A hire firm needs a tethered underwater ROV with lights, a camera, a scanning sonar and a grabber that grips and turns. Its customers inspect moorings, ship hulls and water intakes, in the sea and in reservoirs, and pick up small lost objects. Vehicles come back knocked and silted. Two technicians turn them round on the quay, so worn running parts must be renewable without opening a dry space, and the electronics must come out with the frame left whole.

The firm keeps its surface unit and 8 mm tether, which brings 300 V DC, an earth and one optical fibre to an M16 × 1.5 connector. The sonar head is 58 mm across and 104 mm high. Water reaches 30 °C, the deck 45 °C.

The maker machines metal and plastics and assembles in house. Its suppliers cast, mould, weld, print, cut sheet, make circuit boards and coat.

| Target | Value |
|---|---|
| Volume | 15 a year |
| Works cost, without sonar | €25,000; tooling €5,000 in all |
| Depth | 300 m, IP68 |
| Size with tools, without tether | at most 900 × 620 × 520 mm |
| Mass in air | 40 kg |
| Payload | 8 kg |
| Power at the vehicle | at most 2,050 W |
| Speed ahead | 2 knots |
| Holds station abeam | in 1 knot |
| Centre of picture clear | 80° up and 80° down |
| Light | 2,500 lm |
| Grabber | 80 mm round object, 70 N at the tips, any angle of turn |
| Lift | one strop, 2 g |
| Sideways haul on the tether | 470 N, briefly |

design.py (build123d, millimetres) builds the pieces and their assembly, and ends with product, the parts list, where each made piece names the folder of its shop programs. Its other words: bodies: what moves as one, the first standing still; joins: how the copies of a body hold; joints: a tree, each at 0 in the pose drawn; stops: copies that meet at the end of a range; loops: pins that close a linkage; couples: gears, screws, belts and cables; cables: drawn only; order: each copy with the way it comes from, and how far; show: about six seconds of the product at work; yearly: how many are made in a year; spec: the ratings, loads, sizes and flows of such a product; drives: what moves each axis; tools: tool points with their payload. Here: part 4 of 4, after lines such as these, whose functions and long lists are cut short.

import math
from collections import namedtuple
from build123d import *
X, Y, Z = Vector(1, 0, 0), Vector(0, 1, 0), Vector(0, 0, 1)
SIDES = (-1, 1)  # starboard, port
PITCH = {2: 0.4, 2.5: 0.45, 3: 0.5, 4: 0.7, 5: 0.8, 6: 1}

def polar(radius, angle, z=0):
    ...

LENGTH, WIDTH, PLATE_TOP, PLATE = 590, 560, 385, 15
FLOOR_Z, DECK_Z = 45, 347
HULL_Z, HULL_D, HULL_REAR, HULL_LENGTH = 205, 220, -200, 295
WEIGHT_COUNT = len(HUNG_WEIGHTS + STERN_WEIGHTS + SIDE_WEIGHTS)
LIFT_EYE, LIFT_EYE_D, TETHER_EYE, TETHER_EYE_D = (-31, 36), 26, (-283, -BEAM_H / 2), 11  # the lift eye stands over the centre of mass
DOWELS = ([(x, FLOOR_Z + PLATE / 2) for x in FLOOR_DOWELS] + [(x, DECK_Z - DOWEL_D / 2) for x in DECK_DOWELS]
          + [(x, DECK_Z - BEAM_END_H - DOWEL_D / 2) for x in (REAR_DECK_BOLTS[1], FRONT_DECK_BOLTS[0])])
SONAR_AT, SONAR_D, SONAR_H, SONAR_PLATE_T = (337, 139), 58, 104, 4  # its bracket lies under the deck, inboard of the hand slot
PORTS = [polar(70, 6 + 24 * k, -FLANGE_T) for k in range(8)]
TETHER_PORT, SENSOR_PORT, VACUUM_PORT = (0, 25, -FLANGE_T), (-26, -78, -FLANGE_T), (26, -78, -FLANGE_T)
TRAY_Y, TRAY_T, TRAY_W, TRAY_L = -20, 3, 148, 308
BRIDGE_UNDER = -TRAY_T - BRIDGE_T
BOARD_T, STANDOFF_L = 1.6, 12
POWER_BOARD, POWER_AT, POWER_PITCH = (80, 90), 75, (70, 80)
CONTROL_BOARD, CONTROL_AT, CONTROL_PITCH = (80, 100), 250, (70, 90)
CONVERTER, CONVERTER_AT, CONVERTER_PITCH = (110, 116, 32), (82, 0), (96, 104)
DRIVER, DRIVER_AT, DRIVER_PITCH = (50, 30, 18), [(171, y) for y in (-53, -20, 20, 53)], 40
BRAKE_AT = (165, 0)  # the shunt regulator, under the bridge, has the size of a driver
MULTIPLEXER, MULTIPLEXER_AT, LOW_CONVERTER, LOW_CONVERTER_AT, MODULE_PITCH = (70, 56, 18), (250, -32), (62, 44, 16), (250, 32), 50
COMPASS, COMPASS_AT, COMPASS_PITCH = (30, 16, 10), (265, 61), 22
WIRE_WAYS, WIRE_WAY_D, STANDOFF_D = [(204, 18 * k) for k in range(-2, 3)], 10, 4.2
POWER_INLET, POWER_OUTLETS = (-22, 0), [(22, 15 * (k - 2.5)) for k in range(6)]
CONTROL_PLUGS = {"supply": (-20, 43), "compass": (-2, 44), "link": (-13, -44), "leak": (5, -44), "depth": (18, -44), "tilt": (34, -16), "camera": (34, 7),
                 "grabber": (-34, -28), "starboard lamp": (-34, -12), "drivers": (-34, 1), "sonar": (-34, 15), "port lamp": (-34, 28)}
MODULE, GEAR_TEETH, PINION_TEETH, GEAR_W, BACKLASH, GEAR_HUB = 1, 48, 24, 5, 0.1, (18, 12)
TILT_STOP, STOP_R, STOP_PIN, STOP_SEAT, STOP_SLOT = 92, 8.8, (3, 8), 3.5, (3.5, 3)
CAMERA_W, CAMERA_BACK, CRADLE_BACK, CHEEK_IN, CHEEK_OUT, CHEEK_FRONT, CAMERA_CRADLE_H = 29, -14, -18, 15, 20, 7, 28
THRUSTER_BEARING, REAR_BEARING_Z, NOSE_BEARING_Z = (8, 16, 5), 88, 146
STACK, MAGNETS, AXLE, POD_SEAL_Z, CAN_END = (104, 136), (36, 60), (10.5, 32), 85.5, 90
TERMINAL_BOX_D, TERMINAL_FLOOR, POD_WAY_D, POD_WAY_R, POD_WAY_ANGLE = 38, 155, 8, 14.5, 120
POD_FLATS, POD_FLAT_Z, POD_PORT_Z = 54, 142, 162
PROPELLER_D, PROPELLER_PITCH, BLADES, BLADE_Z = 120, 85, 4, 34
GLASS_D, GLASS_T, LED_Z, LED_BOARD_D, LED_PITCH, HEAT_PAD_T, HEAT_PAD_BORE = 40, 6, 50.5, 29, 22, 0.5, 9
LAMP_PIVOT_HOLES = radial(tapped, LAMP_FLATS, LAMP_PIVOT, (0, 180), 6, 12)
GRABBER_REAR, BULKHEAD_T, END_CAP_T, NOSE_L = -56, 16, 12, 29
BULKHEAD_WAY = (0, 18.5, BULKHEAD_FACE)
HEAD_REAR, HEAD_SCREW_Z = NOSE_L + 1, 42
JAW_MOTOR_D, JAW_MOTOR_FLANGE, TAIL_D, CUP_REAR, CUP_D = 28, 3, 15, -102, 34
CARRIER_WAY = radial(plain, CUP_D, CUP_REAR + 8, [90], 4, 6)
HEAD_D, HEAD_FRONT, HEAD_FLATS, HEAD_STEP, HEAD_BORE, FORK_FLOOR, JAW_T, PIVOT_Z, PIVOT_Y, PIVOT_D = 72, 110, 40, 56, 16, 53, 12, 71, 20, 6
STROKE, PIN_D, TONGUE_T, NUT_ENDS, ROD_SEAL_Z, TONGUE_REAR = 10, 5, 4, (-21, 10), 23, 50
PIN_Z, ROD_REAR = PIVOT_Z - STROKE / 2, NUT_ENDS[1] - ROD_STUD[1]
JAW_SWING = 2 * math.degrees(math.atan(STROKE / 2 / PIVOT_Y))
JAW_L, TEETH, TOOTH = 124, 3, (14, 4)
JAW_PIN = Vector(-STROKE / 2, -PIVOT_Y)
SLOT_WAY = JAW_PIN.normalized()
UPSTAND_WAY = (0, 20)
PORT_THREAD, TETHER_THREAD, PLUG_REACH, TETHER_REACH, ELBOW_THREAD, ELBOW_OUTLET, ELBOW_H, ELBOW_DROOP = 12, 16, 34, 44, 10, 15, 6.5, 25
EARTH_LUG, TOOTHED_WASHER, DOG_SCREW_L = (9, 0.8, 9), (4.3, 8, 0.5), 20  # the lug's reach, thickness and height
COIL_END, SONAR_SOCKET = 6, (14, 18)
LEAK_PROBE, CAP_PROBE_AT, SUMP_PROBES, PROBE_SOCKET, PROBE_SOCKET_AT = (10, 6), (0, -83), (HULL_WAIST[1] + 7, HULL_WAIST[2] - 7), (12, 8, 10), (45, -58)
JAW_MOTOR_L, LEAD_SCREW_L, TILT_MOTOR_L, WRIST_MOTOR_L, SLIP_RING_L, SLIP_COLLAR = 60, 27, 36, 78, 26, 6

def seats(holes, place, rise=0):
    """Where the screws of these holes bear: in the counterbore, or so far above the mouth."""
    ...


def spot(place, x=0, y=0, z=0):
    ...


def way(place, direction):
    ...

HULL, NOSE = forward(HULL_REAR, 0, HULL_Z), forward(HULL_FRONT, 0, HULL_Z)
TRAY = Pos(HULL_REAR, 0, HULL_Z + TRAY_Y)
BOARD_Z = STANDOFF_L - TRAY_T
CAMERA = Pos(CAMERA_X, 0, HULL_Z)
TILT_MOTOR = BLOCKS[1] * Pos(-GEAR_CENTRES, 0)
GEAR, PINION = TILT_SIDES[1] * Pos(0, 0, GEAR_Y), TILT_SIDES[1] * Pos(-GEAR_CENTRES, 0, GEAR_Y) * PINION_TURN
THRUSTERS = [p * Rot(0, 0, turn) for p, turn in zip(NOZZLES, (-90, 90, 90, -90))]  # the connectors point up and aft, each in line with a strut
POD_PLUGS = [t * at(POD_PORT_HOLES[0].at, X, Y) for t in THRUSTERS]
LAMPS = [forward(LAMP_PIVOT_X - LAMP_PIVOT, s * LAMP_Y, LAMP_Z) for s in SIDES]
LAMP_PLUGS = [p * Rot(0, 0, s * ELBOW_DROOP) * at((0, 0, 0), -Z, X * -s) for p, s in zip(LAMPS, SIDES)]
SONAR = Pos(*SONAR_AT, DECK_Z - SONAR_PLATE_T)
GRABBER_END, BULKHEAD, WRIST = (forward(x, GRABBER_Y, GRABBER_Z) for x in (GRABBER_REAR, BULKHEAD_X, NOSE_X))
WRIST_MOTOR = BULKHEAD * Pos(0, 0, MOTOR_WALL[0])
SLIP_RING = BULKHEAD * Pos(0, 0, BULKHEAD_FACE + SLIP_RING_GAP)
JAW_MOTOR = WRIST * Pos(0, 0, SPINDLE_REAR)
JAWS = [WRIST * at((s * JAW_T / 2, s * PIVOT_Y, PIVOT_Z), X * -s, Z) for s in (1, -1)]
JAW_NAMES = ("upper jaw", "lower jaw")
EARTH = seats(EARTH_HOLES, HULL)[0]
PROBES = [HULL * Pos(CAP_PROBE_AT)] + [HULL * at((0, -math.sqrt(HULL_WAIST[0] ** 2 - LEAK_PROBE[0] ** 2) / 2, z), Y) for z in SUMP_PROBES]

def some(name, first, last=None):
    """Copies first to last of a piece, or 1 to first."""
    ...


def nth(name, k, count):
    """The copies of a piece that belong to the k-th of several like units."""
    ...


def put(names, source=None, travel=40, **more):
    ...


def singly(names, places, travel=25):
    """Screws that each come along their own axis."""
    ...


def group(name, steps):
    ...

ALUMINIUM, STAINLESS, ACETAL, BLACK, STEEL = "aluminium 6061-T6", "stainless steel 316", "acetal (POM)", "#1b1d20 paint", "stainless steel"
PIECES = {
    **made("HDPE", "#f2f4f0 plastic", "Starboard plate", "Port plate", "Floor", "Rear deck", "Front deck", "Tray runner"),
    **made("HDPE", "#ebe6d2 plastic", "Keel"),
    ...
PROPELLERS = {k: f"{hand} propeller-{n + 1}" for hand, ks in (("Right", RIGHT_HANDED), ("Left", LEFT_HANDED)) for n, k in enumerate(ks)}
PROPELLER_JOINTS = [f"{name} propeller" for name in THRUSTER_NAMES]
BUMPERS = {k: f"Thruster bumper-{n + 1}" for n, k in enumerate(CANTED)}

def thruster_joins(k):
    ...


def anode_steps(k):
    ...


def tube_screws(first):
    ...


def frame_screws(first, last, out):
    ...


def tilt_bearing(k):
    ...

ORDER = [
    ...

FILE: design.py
    group("grabber", [
        put("Grabber bulkhead-1"), put("Tube seal-2", -X, 15), put("Tube seal-3", X, 15), put("@wrist motor", -X, 55), put(some("Wrist motor screw", 4), X, 55),
        put(["Tail bearing inner-1", "Tail bearing outer-1"], X, 15),
        put(some("Slip ring spacer", 2), X, 20), put(["Slip ring-1", "Slip ring rotor-1"], X), put(some("Slip ring screw", 2), X, 55), put("@spindle", X, 70), put("Slip ring set screw-1", Z, 25),
        put("Grabber tube-2", X, 230), *tube_screws(7), put("Grabber clamp-2", X, 110), put("Wave spring-1", X, 70), put("@grabber nose", X, 80), *tube_screws(10),
        put("Jaw head-1", X, 50), put("Head set screw-1", Z, 30), put("Head set screw-2", -Z, 30), put("@rod", X, 140),  # the jaw motor draws the rod in
        put(some("Pivot screw", 2), -Y, 55), put(some("Pivot washer", 2), Y, 15), put(some("Pivot nut", 2), Y, 15), put("Pin plug-1", -Y, 20), put("Pin plug-2", Y, 20), *anode_steps(7),
        put("Grabber tube-1", -X, 70), *tube_screws(4), put("Grabber clamp-1", -X, 100), put("@grabber cap", -X, 25), *tube_screws(1),
        put(some("Clamp washer", 2), -Y, 15), put(some("Clamp screw", 2), -Y), put(some("Clamp washer", 3, 4), Y, 15), put(some("Clamp nut", 2), Y, 15)]),
    group("drive block", [put("Pillow block-2"), put(["Tilt motor-1", "Tilt motor shaft-1"], -Y, 25), put(some("Tilt motor screw", 2), Y, 15)]),
    group("camera mount", [
        put("Camera cradle-1"), put("Stop pin-1", Y, 10), put("Tilt shaft-1", -Y, 15), put("Tilt shaft-2", Y, 15), put("Camera-1", X), put(some("Camera screw", 2), -X, 15), put(tilt_bearing(1), -Y, 25), put(tilt_bearing(2), Y, 25),
        put("@drive block", Y, 70), put("Pillow block-1", -Y, 25), put("Tilt gear-1", Y, 20), put("Tilt pinion-1", Y, 20), put("Gear set screw-1", X, 12), put("Gear set screw-2", way(PINION, X), 12)]),
    group("tray", [put("Tray-1"), put(some("Standoff", 8), -Z, 15), put(some("Grommet", 5), Z, 15), put("Grommet-6", X, 15), put("Compass-1", Z, 15), put(some("Module screw", 5, 6), -Z, 15),
                   put(some("Tray runner", 2), -Z, 15), put(some("Runner screw", 6), Z, 20)]),
    group("nose", [put("Nose cone-1"), put("Hull seal-3", -X, 25), put("Hull seal-4", -X, 15), put("Dome seal-1", X, 10), put("Dome-1", X, 15), put("Dome ring-1", X, 70), put(some("Dome screw", 6), X, 25)]),
    group("hull", [put("Hull tube-1"), put("Leak probe-2", path=[[0, 0, 30], [-100, 0, 0]]), put("Leak probe-3", path=[[0, 0, 30], [100, 0, 0]]),
                   put("@nose", X, 40), put(some("Bonding washer", 9, 16), X, 15), put(some("Hull screw", 9, 16), X)]),
    group("electronics", [
        put("Rear cap-1"), put("Hull seal-1", X, 25), put("Hull seal-2", X, 15), put(some("Bulkhead connector", 8) + ["Tether connector-1", "Depth sensor-1", "Vacuum plug-1"], -X, 20),
        put(some("Anode", 2), -X, 50), put(some("Anode screw", 2), -X, 50), put(["Leak probe-1", "Probe socket-1"], X, 30), put("Earth washer-1", X, 30), put("Earth lug-1", X, 30), put("Earth screw-1", X, 35),
        put("Heat bridge-1", X, 30), put(some("Bridge screw", 4), X, 30), put("@tray", path=[[15, 0, 0], [0, 0, 70]]), put(some("Tray screw", 2), Z, 110),
        put(["Main converter-1", "Shunt regulator-1"], -Z, 50), put(some("Power module screw", 6), Z, 30), put(["Low converter-1", "Multiplexer-1"], -Z, 50), put(some("Module screw", 4), Z, 20),
        put(some("Thruster driver", 4), Z, 30), put(some("Power module screw", 7, 14), -Z, 50),
        put("@camera mount", X, 20), put(some("Block screw", 4), -X, 15), put(["Power board-1", "Control board-1"], Z, 30), put(some("Board screw", 8), Z, 20)]),
    group("sonar", [put("Sonar bracket-1"), put("Sonar-1", Z, 15), put(some("Sonar screw", 2), -Z, 15)]),
    group("front deck", [
        put("Front deck-1"), put(some("Barrel nut", 11, 14), Z, 20), put(some("Lamp bracket", 4), -Z, 20), put(some("Bracket washer", 4), Z, 15), put(some("Bracket screw", 4), Z, 30), put(some("Bracket nut", 4), -Z, 15),
        put("@lamp 1", -Z, 50), put("@lamp 2", -Z, 50), *singly(some("Lamp pivot screw", 4), [p for lamp in LAMPS for p in seats(LAMP_PIVOT_HOLES, lamp)], 15),
        put("@sonar", X, 110), put(some("Sonar washer", 2), Z, 15), put(some("Sonar bolt", 2), Z, 30), put(some("Sonar nut", 2), -Z, 15), put("Beacon-1", Z, 20), put("Beacon washer-1", -Z, 15), put("Beacon screw-1", -Z, 30)]),
    group("rear deck", [put("Rear deck-1"), put(some("Barrel nut", 7, 10), Z, 20)]),
    put("Floor-1"), put(some("Barrel nut", 6), Z, 20), put("Keel-1", -Z, 20), put(some("Keel washer", 3), -Z, 20), put(some("Keel bolt", 3), -Z, 70), put(some("Keel washer", 4, 6), Z, 15), put(some("Keel nut", 3), Z, 15),
    put(some("Hull cradle", 2), Z, 20), put("@grabber", -Y, 200), put(some("Floor washer", 8), -Z, 15), put(some("Cradle screw", 4), -Z, 35),
    put(some("Clamp foot screw", 4), -Z, 35), put("@hull", Z, 100), put(some("Hull strap", 2), Z, 160), put(some("Strap screw", 4), Z, 25),
    put(some("Trim weight", 2), -Z, 20), put(some("Weight washer", 2), Z, 15), put(some("Trim weight", 3, WEIGHT_COUNT), Z, 20), put(some("Weight screw", WEIGHT_COUNT), Z, 55),
    put(some("Weight washer", 3, WEIGHT_COUNT), -Z, 15), put(some("Weight nut", WEIGHT_COUNT), -Z, 12),
    put("@starboard side", -Y, 200), *frame_screws(1, 3, -Y), put("@port side", Y, 200), *frame_screws(8, 10, Y),
    put("@load frame", Z, 130), put("@rear deck", path=[[-8, 0, 0], [0, 0, 110]]), put("@front deck", Z, 190), *frame_screws(4, 7, -Y), *frame_screws(11, 14, Y),
    put(some("Tow washer", 4), Z, 15), put(some("Tow bolt", 4), Z, 35), put(some("Tow nut", 4), -Z, 25),
    put(some("Front float", 2) + ["Centre float-1"] + some("Rear float", 2), Z, 115), put(some("Float washer", 10), Z, 30), put(some("Float bolt", 10), Z, 120),
    *[put(some(name, first, last), path=[[0, 0, -18], *moves]) for name in ("Deck washer", "Float nut")  # by the side windows and the open stern
      for first, last, moves in ((1, 2, [[0, -140, 0]]), (3, 4, [[0, 140, 0]]), (5, 5, [[0, -290, 0]]), (6, 6, [[0, 290, 0]]), (7, 10, [[-130, 0, 0]]))],
    put("@electronics", -X, 510), put(some("Bonding washer", 8), -X, 15), put(some("Hull screw", 8), -X),  # cap, tray and camera draw out astern with the frame left whole
]


def lead(d, finish, *corners, body="frame"):
    """A cable in straight runs between corners, with bends of 3.5 diameters."""
    points = [Vector(c) for c in corners]
    ways = [(b - a).normalized() for a, b in zip(points, points[1:])]
    through = [(points[0], ways[0])]
    for p, a, b in zip(points[1:], ways, ways[1:]):
        run = 3.5 * d * math.tan(math.radians(a.get_angle(b)) / 2)
        through += [(p - a * run, a), (p + b * run, b)]
    return {"d": d, "finish": finish, "through": [[body, list(p), list(w)] for p, w in through + [(points[-1], ways[-1])]]}


def moved(point, x=None, y=None, z=None):
    return Vector(*(old if new is None else new for old, new in zip(point, (x, y, z))))

def lane(angle, x):
    """Where a lead lies along the outside of the hull."""
    return moved(spot(HULL, *polar(HULL_D / 2 + 7, angle)), x=x)


def wet_lead(port, finish, leaves_at, *corners):
    """From its plug on the rear cap, round the cap's rim and forward along the hull."""
    angle, d = LANES[port]
    return lead(d, finish, PLUG_ENDS[port], moved(PLUG_ENDS[port], x=LOOP_X), lane(angle, LOOP_X), lane(angle, leaves_at), *corners)


def cable_tie(x, leads):
    """Round the hull, and over the leads (angle, diameter) that lie on it."""
    first, last = leads[0][0] + 330, leads[-1][0] + 30
    round_hull = [polar(HULL_D / 2 + 2, last + (first - last) * k / 16) for k in range(17)]
    corners = [moved(spot(HULL, *p), x=x) for p in round_hull[8:] + [polar(HULL_D / 2 + 7 + d / 2, a) for a, d in leads] + round_hull[:8]]
    lock = (corners[0] + corners[-1]) / 2
    return lead(1.5, "black plastic", lock, *corners, lock)


def dry_lead(port, d, finish, end, turn_x, height):
    """From a connector's inner end forward over the boards, and down to its plug."""
    start = spot(HULL, *PORTS[port]) + X * PORT_THREAD
    return lead(d, finish, start, moved(start, x=turn_x), moved(end, z=height), end)


def jumper(d, finish, start, end, height):
    return lead(d, finish, start, moved(start, z=height), moved(end, z=height), end)


def through_tray(d, finish, start, hole, end, height):
    """From under the tray up through one of its holes, and down to a plug."""
    below = moved(spot(TRAY, *hole), z=start.Z)
    return lead(d, finish, start, below, moved(below, z=height), moved(end, z=height), end)


def outlet(elbow, beyond=0):
    return spot(elbow, ELBOW_OUTLET + beyond, 0, ELBOW_H)


def pod_plug(k, beyond=0):
    return spot(POD_PLUGS[k], z=PLUG_REACH + beyond)


def pod_wire(t, d, finish, level, *corners):
    """From the stator through the wire way, and across the terminal box to the connector. The corners are (radius, offset, z) at the wire way."""
    z, turned_to_way = POD_PORT_Z + level, t * Rot(0, 0, POD_WAY_ANGLE)
    return lead(d, finish, *(spot(turned_to_way, *c) for c in corners), spot(turned_to_way, *corners[-1][:2], z), spot(t, 3, 0, z), spot(t, POD_FLATS / 2 - PORT_THREAD, 0, z))


def on_board(x, at_board):
    return spot(TRAY, x + at_board[0], at_board[1], BOARD_Z + BOARD_T)


def on_driver(k, along):
    return spot(TRAY, DRIVER_AT[k][0] + along, DRIVER_AT[k][1], DRIVER[2])


# Runs of the leads
RUBBER, YELLOW, RED, GREY = "black rubber", "yellow rubber", "red plastic", "grey plastic"
LOOP_X, TRAY_GAP_Y, UNDER_Z = -280, 81, HULL_Z + TRAY_Y - 13
LANES = [(26, 7), (42, 7), (64, 5), (78, 5), (106, 5), (116, 7), (139, 7)]  # angle and diameter of the lead from each of the first seven ports
PLUGS = {name: on_board(CONTROL_AT, p) for name, p in CONTROL_PLUGS.items()}
PLUG_ENDS = [spot(HULL, *p) - X * PLUG_REACH for p in PORTS]
EARTH_END = spot(EARTH, EARTH_LUG[0], 0, TOOTHED_WASHER[2] + EARTH_LUG[2])
FEEDS = [on_board(POWER_AT, p) for p in POWER_OUTLETS]
TETHER_IN, TETHER_OUT = spot(HULL, *TETHER_PORT) + X * TETHER_THREAD, spot(HULL, *TETHER_PORT) - X * TETHER_REACH
# The grip hangs on a lanyard of 70 from the spine's eye, never more than 180 from the plug; 320 of tether lie between them, so the plug takes no pull from any side.
TETHER_GRIP, TETHER_LOOP_X, STERN_EYE, TETHER_DROP = Vector(-318, 25, 280), -390, Vector(TETHER_EYE[0], 0, DECK_Z + TETHER_EYE[1]), Vector(-330, 170, 70)
TETHER_WAY = (TETHER_DROP - TETHER_GRIP).normalized()
TETHER_TOP = TETHER_GRIP - TETHER_WAY * 50
SONAR_PLUG = spot(SONAR, 0, -SONAR_D / 2 - SONAR_SOCKET[0], SONAR_PLATE_T + SONAR_SOCKET[1])
GRABBER_PLUG = spot(GRABBER_END, z=-END_CAP_T - PLUG_REACH)
LOW_REAR, LINK_REAR = (spot(TRAY, p[0] - size[0] / 2).X for p, size in ((LOW_CONVERTER_AT, LOW_CONVERTER), (MULTIPLEXER_AT, MULTIPLEXER)))
DEPTH_IN, SUMP_PLUG = spot(HULL, *SENSOR_PORT) + X * PORT_THREAD, spot(HULL, *PROBE_SOCKET_AT, PROBE_SOCKET[2])
LEAK_OUT, SUMP_REAR, SUMP_FRONT = (spot(p, z=LEAK_PROBE[1]) for p in PROBES)
CONVERTER_IN, CONVERTER_OUT = (Vector(x, s * CONVERTER[1] / 2, 160) for x, s in ((-135, 1), (-130, -1)))
BRAKE_IN = spot(TRAY, BRAKE_AT[0] + DRIVER[0] / 2, -8, BRIDGE_UNDER - DRIVER[2] / 2)
FIBRE_WAY, LINK_WAY = (spot(TRAY, *WIRE_WAYS[0]) + Y * y for y in (-1.5, 1.2))
CABLES = [
    lead(8, YELLOW, TETHER_OUT, moved(TETHER_OUT, x=TETHER_LOOP_X), moved(TETHER_TOP, x=TETHER_LOOP_X, y=-40), TETHER_TOP, TETHER_DROP, TETHER_DROP + (0, 20, -65)),
    lead(10, STEEL, TETHER_GRIP, TETHER_GRIP + TETHER_WAY * 100),  # its mesh grip
    lead(3, STEEL, TETHER_GRIP, STERN_EYE + Y * 14, STERN_EYE - Y * 24, TETHER_GRIP),  # the grip's lanyard
    *[wet_lead(port, RUBBER, -200, pod_plug(k, 45), pod_plug(k)) for k, port in ((0, 6), (1, 0))],
    *[wet_lead(port, RUBBER, -150, pod_plug(k, 30), pod_plug(k)) for k, port in ((2, 5), (3, 1))],
    *[wet_lead(port, YELLOW, 125, outlet(LAMP_PLUGS[k], 70), outlet(LAMP_PLUGS[k])) for k, port in ((0, 4), (1, 2))],
    wet_lead(3, RUBBER, 150, SONAR_PLUG - Y * 45, SONAR_PLUG),
    lead(6, RUBBER, PLUG_ENDS[7], moved(PLUG_ENDS[7], x=LOOP_X), lane(232, LOOP_X), GRABBER_PLUG - X * 110, GRABBER_PLUG),
    cable_tie(-212, LANES), cable_tie(-165, LANES[1:6]), cable_tie(-65, LANES[2:5]), cable_tie(35, LANES[2:5]),
    *[pod_wire(t, 1.5, "copper", y - 2, (17.2, y, STACK[1] + COIL_END), (16, y, NOSE_BEARING_Z)) for t in THRUSTERS for y in (-1.6, 0, 1.6)],  # phases
    *[pod_wire(t, 2.5, GREY, 2.5, (17, 0, STACK[1] + COIL_END / 2), (13, 0, NOSE_BEARING_Z - 2)) for t in THRUSTERS],  # Hall sensors
    *[lead(4, RUBBER, spot(p, z=-ELBOW_THREAD), spot(p, z=-LED_Z - HEAT_PAD_T)) for p in LAMP_PLUGS],
    lead(4, "orange plastic", TETHER_IN, moved(TETHER_IN, x=CONVERTER_IN.X), moved(CONVERTER_IN, y=TRAY_GAP_Y, z=TETHER_IN.Z - 6), moved(CONVERTER_IN, y=TRAY_GAP_Y), CONVERTER_IN),  # 300 V
    lead(2.5, "green plastic", TETHER_IN, moved(TETHER_IN, x=-178), moved(EARTH_END, x=-178), EARTH_END),  # earth
    lead(2, "blue plastic", TETHER_IN, moved(TETHER_IN, x=-185), moved(FIBRE_WAY, z=226), moved(FIBRE_WAY, z=UNDER_Z), moved(FIBRE_WAY, x=LINK_REAR, z=UNDER_Z)),  # fibre
    lead(6, RED, CONVERTER_OUT, moved(CONVERTER_OUT, y=-TRAY_GAP_Y), moved(CONVERTER_OUT, y=-TRAY_GAP_Y, z=230), moved(on_board(POWER_AT, POWER_INLET), z=230), on_board(POWER_AT, POWER_INLET)),  # 48 V
    *[jumper(4, RED, FEEDS[n], on_driver(k, -17), 222) for k, n in enumerate((0, 1, 4, 5))],
    through_tray(3, RED, BRAKE_IN, WIRE_WAYS[1], FEEDS[2], 220),
    through_tray(3, RED, Vector(LOW_REAR, WIRE_WAYS[3][1], UNDER_Z), WIRE_WAYS[3], FEEDS[3], 220),
    through_tray(3, RED, Vector(LOW_REAR, WIRE_WAYS[4][1], UNDER_Z), WIRE_WAYS[4], PLUGS["supply"], 216),
    through_tray(2.5, GREY, moved(LINK_WAY, x=LINK_REAR, z=UNDER_Z), (WIRE_WAYS[0][0], LINK_WAY.Y), PLUGS["link"], 212),
    *[lead(2, GREY, start, moved(start, x=-90), moved(below, z=start.Z), moved(below, z=height), moved(below, x=below.X + 30, z=height), moved(PLUGS[name], z=height), PLUGS[name])
      for name, start, below, height in (("depth", DEPTH_IN, spot(TRAY, *WIRE_WAYS[2]) - Y * 1.5, 222), ("leak", LEAK_OUT, spot(TRAY, *WIRE_WAYS[2]) + Y * 1.5, 217))],
    jumper(1.2, GREY, SUMP_FRONT, SUMP_REAR, SUMP_REAR.Z + 5),
    lead(1.2, GREY, SUMP_REAR, SUMP_REAR + Z * 8, SUMP_REAR + (55, 12, 8), SUMP_REAR + (55, 30, 12), moved(SUMP_PLUG + X * 12, z=SUMP_REAR.Z + 26), SUMP_PLUG + X * 12, SUMP_PLUG),
    lead(1.2, GREY, SUMP_PLUG, SUMP_PLUG + X * 7, moved(LEAK_OUT, x=SUMP_PLUG.X + 7), LEAK_OUT),
    *[dry_lead(port, 5, RUBBER, on_driver(k, 0), -160, height) for k, port, height in ((0, 6, 240), (3, 0, 238), (1, 5, 255), (2, 1, 250))],
    *[dry_lead(port, 4, GREY, PLUGS[name], x, height) for name, port, x, height in (("port lamp", 2, -60, 255), ("sonar", 3, -60, 265), ("starboard lamp", 4, -60, 265), ("grabber", 7, -25, 228))],
    *[jumper(1.5, GREY, PLUGS["drivers"], on_driver(k, 19), 213) for k in range(4)],
    jumper(1.5, GREY, spot(TRAY, *COMPASS_AT, COMPASS[2]), PLUGS["compass"], 212),
    lead(2, GREY, spot(TILT_MOTOR, -7, 0, 5 - TILT_MOTOR_L), spot(TILT_MOTOR, -11, 0, 5 - TILT_MOTOR_L), spot(TRAY, TRAY_L + 3, *UPSTAND_WAY), spot(TRAY, TRAY_L - 8, *UPSTAND_WAY), moved(PLUGS["tilt"], z=216), PLUGS["tilt"]),
    {"d": 2, "finish": RUBBER, "through": [["camera", list(spot(CAMERA, CRADLE_BACK)), list(-X)], ["camera", list(spot(CAMERA, CRADLE_BACK - 7, 0, 7)), list(Z)],  # the camera's slack loop
                                           ["frame", list(spot(CAMERA, -55, 4, 52)), list(-X)], ["frame", list(moved(PLUGS["camera"], z=225)), list(-Z)], ["frame", list(PLUGS["camera"]), list(-Z)]]},
    lead(4, GREY, spot(GRABBER_END), spot(WRIST_MOTOR, z=-WRIST_MOTOR_L)),
    lead(4, RUBBER, spot(GRABBER_END), spot(GRABBER_END, z=25), spot(GRABBER_END, *BULKHEAD_WAY[:2], 80), spot(SLIP_RING, *BULKHEAD_WAY[:2])),
    *[lead(1.4, colour, spot(SLIP_RING, x, TAIL_D / 2 + 4, SLIP_RING_L + 1.5), spot(SLIP_RING, x, 22.5, SLIP_RING_L + 1.5), spot(WRIST, x, 22.5, CARRIER_WAY[0].at.Z), spot(WRIST, x, 4, CARRIER_WAY[0].at.Z),
           spot(JAW_MOTOR, x, 4, -JAW_MOTOR_L), body="wrist") for x, colour in ((-0.8, RED), (0.8, "black plastic"))],
]

PIN_AT = list(spot(WRIST, z=PIN_Z))
RUN = dict(zip(PROPELLER_JOINTS, (1, -1, -1, 1)))

product = {
    "name": "Observation ROV with lamps, sonar and grabber",
    "yearly": 15,
    "pieces": PIECES,
    "bodies": {
        "frame": ["Floor-1"],
        **{joint: [f"{p}-{k + 1}" for p in ("Motor shaft", "Rotor", "Inner magnet", "Outer magnet", "Steady bush")] + nth("Propeller bush", k, 2) + nth("Motor bearing inner", k, 2) + [PROPELLERS[k]] for k, joint in enumerate(PROPELLER_JOINTS)},
        "camera": ["Camera cradle-1", "Stop pin-1", "Camera-1", "Tilt gear-1", "Gear set screw-1", *some("Tilt shaft", 2), *some("Tilt bearing inner", 2), *some("Camera screw", 2)],
        "tilt pinion": ["Tilt motor shaft-1", "Tilt pinion-1", "Gear set screw-2"],
        "wrist": ["Wrist spindle-1", "Motor carrier-1", "Lead bush-1", "Drive hub-1", "Wrist motor shaft-1", "Slip ring rotor-1", "Slip ring set screw-1", "Jaw motor-1", "Jaw head-1", *some("Carrier screw", 4),
                  *some("Hub set screw", 2), *some("Head set screw", 2), "Wrist bearing inner-1", "Tail bearing inner-1", *some("Pivot screw", 2), *some("Pivot washer", 2), *some("Pivot nut", 2),
                  "Small anode-8", "Small anode screw-8", *some("Pin plug", 2)],
        "lead screw": ["Lead screw-1"],
        "push rod": ["Push rod-1", "Rod nut-1", "Guide ring-1", "Rod seal-1", "Drive pin-1"],
        "upper jaw": ["Upper jaw-1", "Jaw bush-1"],
        "lower jaw": ["Lower jaw-1", "Jaw bush-2"],
        **{f"{name} block": [f"Die block-{k + 1}"] for k, name in enumerate(JAW_NAMES)},
    },
    "joins": [
        *[[b, "Lift spine-1", "weld"] for b in some("Load beam", 2) + ["Tow plate-1"]],  # TIG fillets at the halving joints and under the tow plate
        *[[s, "Hull tube-1", "clamp"] for s in some("Hull strap", 2)],
        *[[s, "Tray-1", "press"] for s in some("Standoff", 8)],  # self-clinching
        *[[d, f"{name} plate-1", "press"] for k, name in enumerate(("Starboard", "Port")) for d in nth("Frame dowel", k, len(DOWELS))],
        # Journals under pressed bearings are k5, and drawn at their nominal size; "glue" on a round seat is retaining compound
        ["Leak probe-1", "Rear cap-1", "glue"], ["Probe socket-1", "Rear cap-1", "glue"], *[[p, "Hull tube-1", "glue"] for p in some("Leak probe", 2, 3)],
        *[j for k in range(4) for j in thruster_joins(k)], *[[b, f"Thruster lid-{k + 1}", "glue"] for k, b in BUMPERS.items()],
        *[j for k in (1, 2) for j in ([f"Tilt shaft-{k}", "Camera cradle-1", "press"], [f"Tilt bearing inner-{k}", f"Tilt shaft-{k}", "press"], [f"Tilt bearing outer-{k}", f"Pillow block-{k}", "press"],
                                      [f"Grabber clamp-{k}", f"Grabber tube-{k}", "clamp"])],
        ["Wrist bearing inner-1", "Wrist spindle-1", "press"], ["Tail bearing outer-1", "Grabber bulkhead-1", "press"], ["Stop pin-1", "Camera cradle-1", "press"],
        ["Drive pin-1", "Push rod-1", "press"],  # m6 in H7, and shut in by the fork's cheeks and the plugs in them
        ["Lead bush-1", "Motor carrier-1", "glue"], ["Jaw bush-1", "Upper jaw-1", "press"], ["Jaw bush-2", "Lower jaw-1", "press"],
    ],
    "joints": [
        *[{"name": joint, "type": "hinge", "on": "frame", "moves": joint, "at": list(spot(t, z=BLADE_Z)), "axis": list(way(t, Z))} for joint, t in zip(PROPELLER_JOINTS, THRUSTERS)],
        {"name": "camera tilt", "type": "hinge", "on": "frame", "moves": "camera", "at": list(CAMERA.position), "axis": list(-Y), "range": [-TILT_STOP, TILT_STOP]},
        {"name": "tilt pinion", "type": "hinge", "on": "frame", "moves": "tilt pinion", "at": list(PINION.position), "axis": list(-Y)},
        {"name": "wrist", "type": "hinge", "on": "frame", "moves": "wrist", "at": list(spot(WRIST, z=HEAD_REAR)), "axis": list(X)},
        {"name": "grip", "type": "slide", "on": "wrist", "moves": "push rod", "at": PIN_AT, "axis": list(X), "range": [0, STROKE]},
        {"name": "lead screw", "type": "hinge", "on": "wrist", "moves": "lead screw", "at": list(JAW_MOTOR.position), "axis": list(X)},
        *[{"name": name, "type": "hinge", "on": "wrist", "moves": name, "at": list(spot(j, z=JAW_T / 2)), "axis": list(way(j, Z)), "range": [0, JAW_SWING]} for name, j in zip(JAW_NAMES, JAWS)],
        *[{"name": f"{name} block", "type": "slide", "on": name, "moves": f"{name} block", "at": PIN_AT, "axis": list(way(j, SLOT_WAY)), "range": [PIVOT_Y - JAW_PIN.length, 0]} for name, j in zip(JAW_NAMES, JAWS)],
    ],
    "stops": [*[{"joint": name, "at": JAW_SWING, "between": [f"{name.capitalize()}-1", "Jaw head-1"]} for name in JAW_NAMES],
              *[{"joint": "camera tilt", "at": s * TILT_STOP, "between": ["Stop pin-1", "Pillow block-2"]} for s in SIDES]],
    "loops": [{"between": [f"{name} block", "push rod"], "at": PIN_AT, "axis": list(Y)} for name in JAW_NAMES],
    "couples": [
        {"follows": "tilt pinion", "drive": "camera tilt", "ratio": -GEAR_TEETH / PINION_TEETH, "between": ["Tilt pinion-1", "Tilt gear-1"]},
        {"follows": "lead screw", "drive": "grip", "ratio": -360 / PITCH[6], "between": ["Lead screw-1", "Rod nut-1"]},
    ],
    # A thruster gives about 90 N. The canted pair dives with 110 N; going up, its jets part round the hull, which leaves about half. Pitch is passive: 100 N ahead lifts the bow by 15 degrees.
    # The rod's 1,100 N closes the jaws with 80 N at their tips, in 5 s.
    "drives": [
        *[{"joint": joint, "by": [f"Stator-{k + 1}", f"Rotor-{k + 1}"], "rated": 0.8, "peak": 1.2, "speed": 16200} for k, joint in enumerate(PROPELLER_JOINTS)],
        {"joint": "camera tilt", "by": ["Tilt motor-1", "Tilt motor shaft-1"], "rated": 0.4, "peak": 0.6, "speed": 60},
        {"joint": "wrist", "by": ["Wrist motor-1", "Wrist motor shaft-1"], "rated": 2, "peak": 4, "speed": 90},
        {"joint": "grip", "by": ["Jaw motor-1", "Lead screw-1"], "rated": 1100, "peak": 1400, "speed": 2},
    ],
    "tools": [{"on": "Jaw head-1", "at": list(spot(WRIST, z=PIVOT_Z + JAW_L - 20)), "payload_kg": 8}],
    # Rails: 350 V from the surface, which is 300 V at 7 A at the end of 300 m of tether, to the main converter; 48 V 46 A from it to the power board, against 40 A at the drives' peak.
    # That board fuses each thruster driver and the shunt regulator, which burns what braking thrusters give back, at 10 A, and the low converter at 3 A.
    # 12 V 8 A from that to the control board, which fuses link, sonar and camera each by itself; 5 V 0.1 A from its regulator, with a fuse in the lead to the grabber.
    # Thrusters, 9.5 A peak: phases and Hall sensors from their 15 A drivers by ports 1, 2, 6 and 7; the drivers' commands from J3.
    # Tilt motor and encoder, 0.1 A: bridge U6, J12. Wrist motor and encoder, 1.5 A: bridge U4; jaw motor, 1.5 A: bridge U5 and the slip ring; both by J4 and port 8.
    # A stroke of the jaws ends in a stall at that current, and the controller switches off a second after its time.
    # Lamps, 1.5 A and about 1,500 lm each: current regulators U7 and U8, J5 and J6, ports 5 and 3. Sonar: J7, port 4. Leak probes: J8. Depth sensor: J9. Compass: J10. Camera: J11.
    # The tether's earth ends on the rear cap, on a screw of its own; the hull screws' serrated washers carry it on to tube and nose. The surface unit's insulation monitor trips the 300 V at a leak.
    # Video, sonar and commands pass J2, the multiplexer and the tether's fibre. The stop button is on the surface unit, and opens the contactor of the 300 V.
    "cables": CABLES,
    "order": ORDER,
    "show": [
        {"light": True, "move": {joint: 720 * hand for joint, hand in RUN.items()}, "seconds": 1.2, "steady": True},
        {"move": {"camera tilt": 60, **{joint: 1440 * hand for joint, hand in RUN.items()}}, "seconds": 1, "steady": True},
        {"move": {"camera tilt": -45, "grip": STROKE, **{joint: 2160 * hand for joint, hand in RUN.items()}}, "seconds": 1.4},
        {"move": {"wrist": 90, **{joint: 2520 * hand for joint, hand in RUN.items()}}, "seconds": 1},
        {"move": {"grip": 0, **{joint: 2880 * hand for joint, hand in RUN.items()}}, "seconds": 1},
        {"move": {"wrist": 0, "camera tilt": 0, **{joint: 2160 * hand for joint, hand in RUN.items()}}, "seconds": 1},
    ],
    "spec": {"grams": 40000, "size": [None, WIDTH, None], "volts": 300, "watts": 2050, "ip": 68,
             "work": [{"drive": "grip", "by": "motor", "out": "upper jaw", "travel": 28, "newtons": 9000, "rated": 1100}],
             "loads": [{"joint": "grip", "newtons": 1400}, {"joint": "wrist", "newton_metres": 4}, *[{"on": f"Thruster housing-{k + 1}", "newtons": 130, "way": list(way(t, -Z))} for k, t in enumerate(THRUSTERS)],
                       {"on": "Lift spine-1", "newtons": 470, "way": list(Y), "at": list(STERN_EYE)}]},  # a short haul of the vehicle's own weight from abeam
}
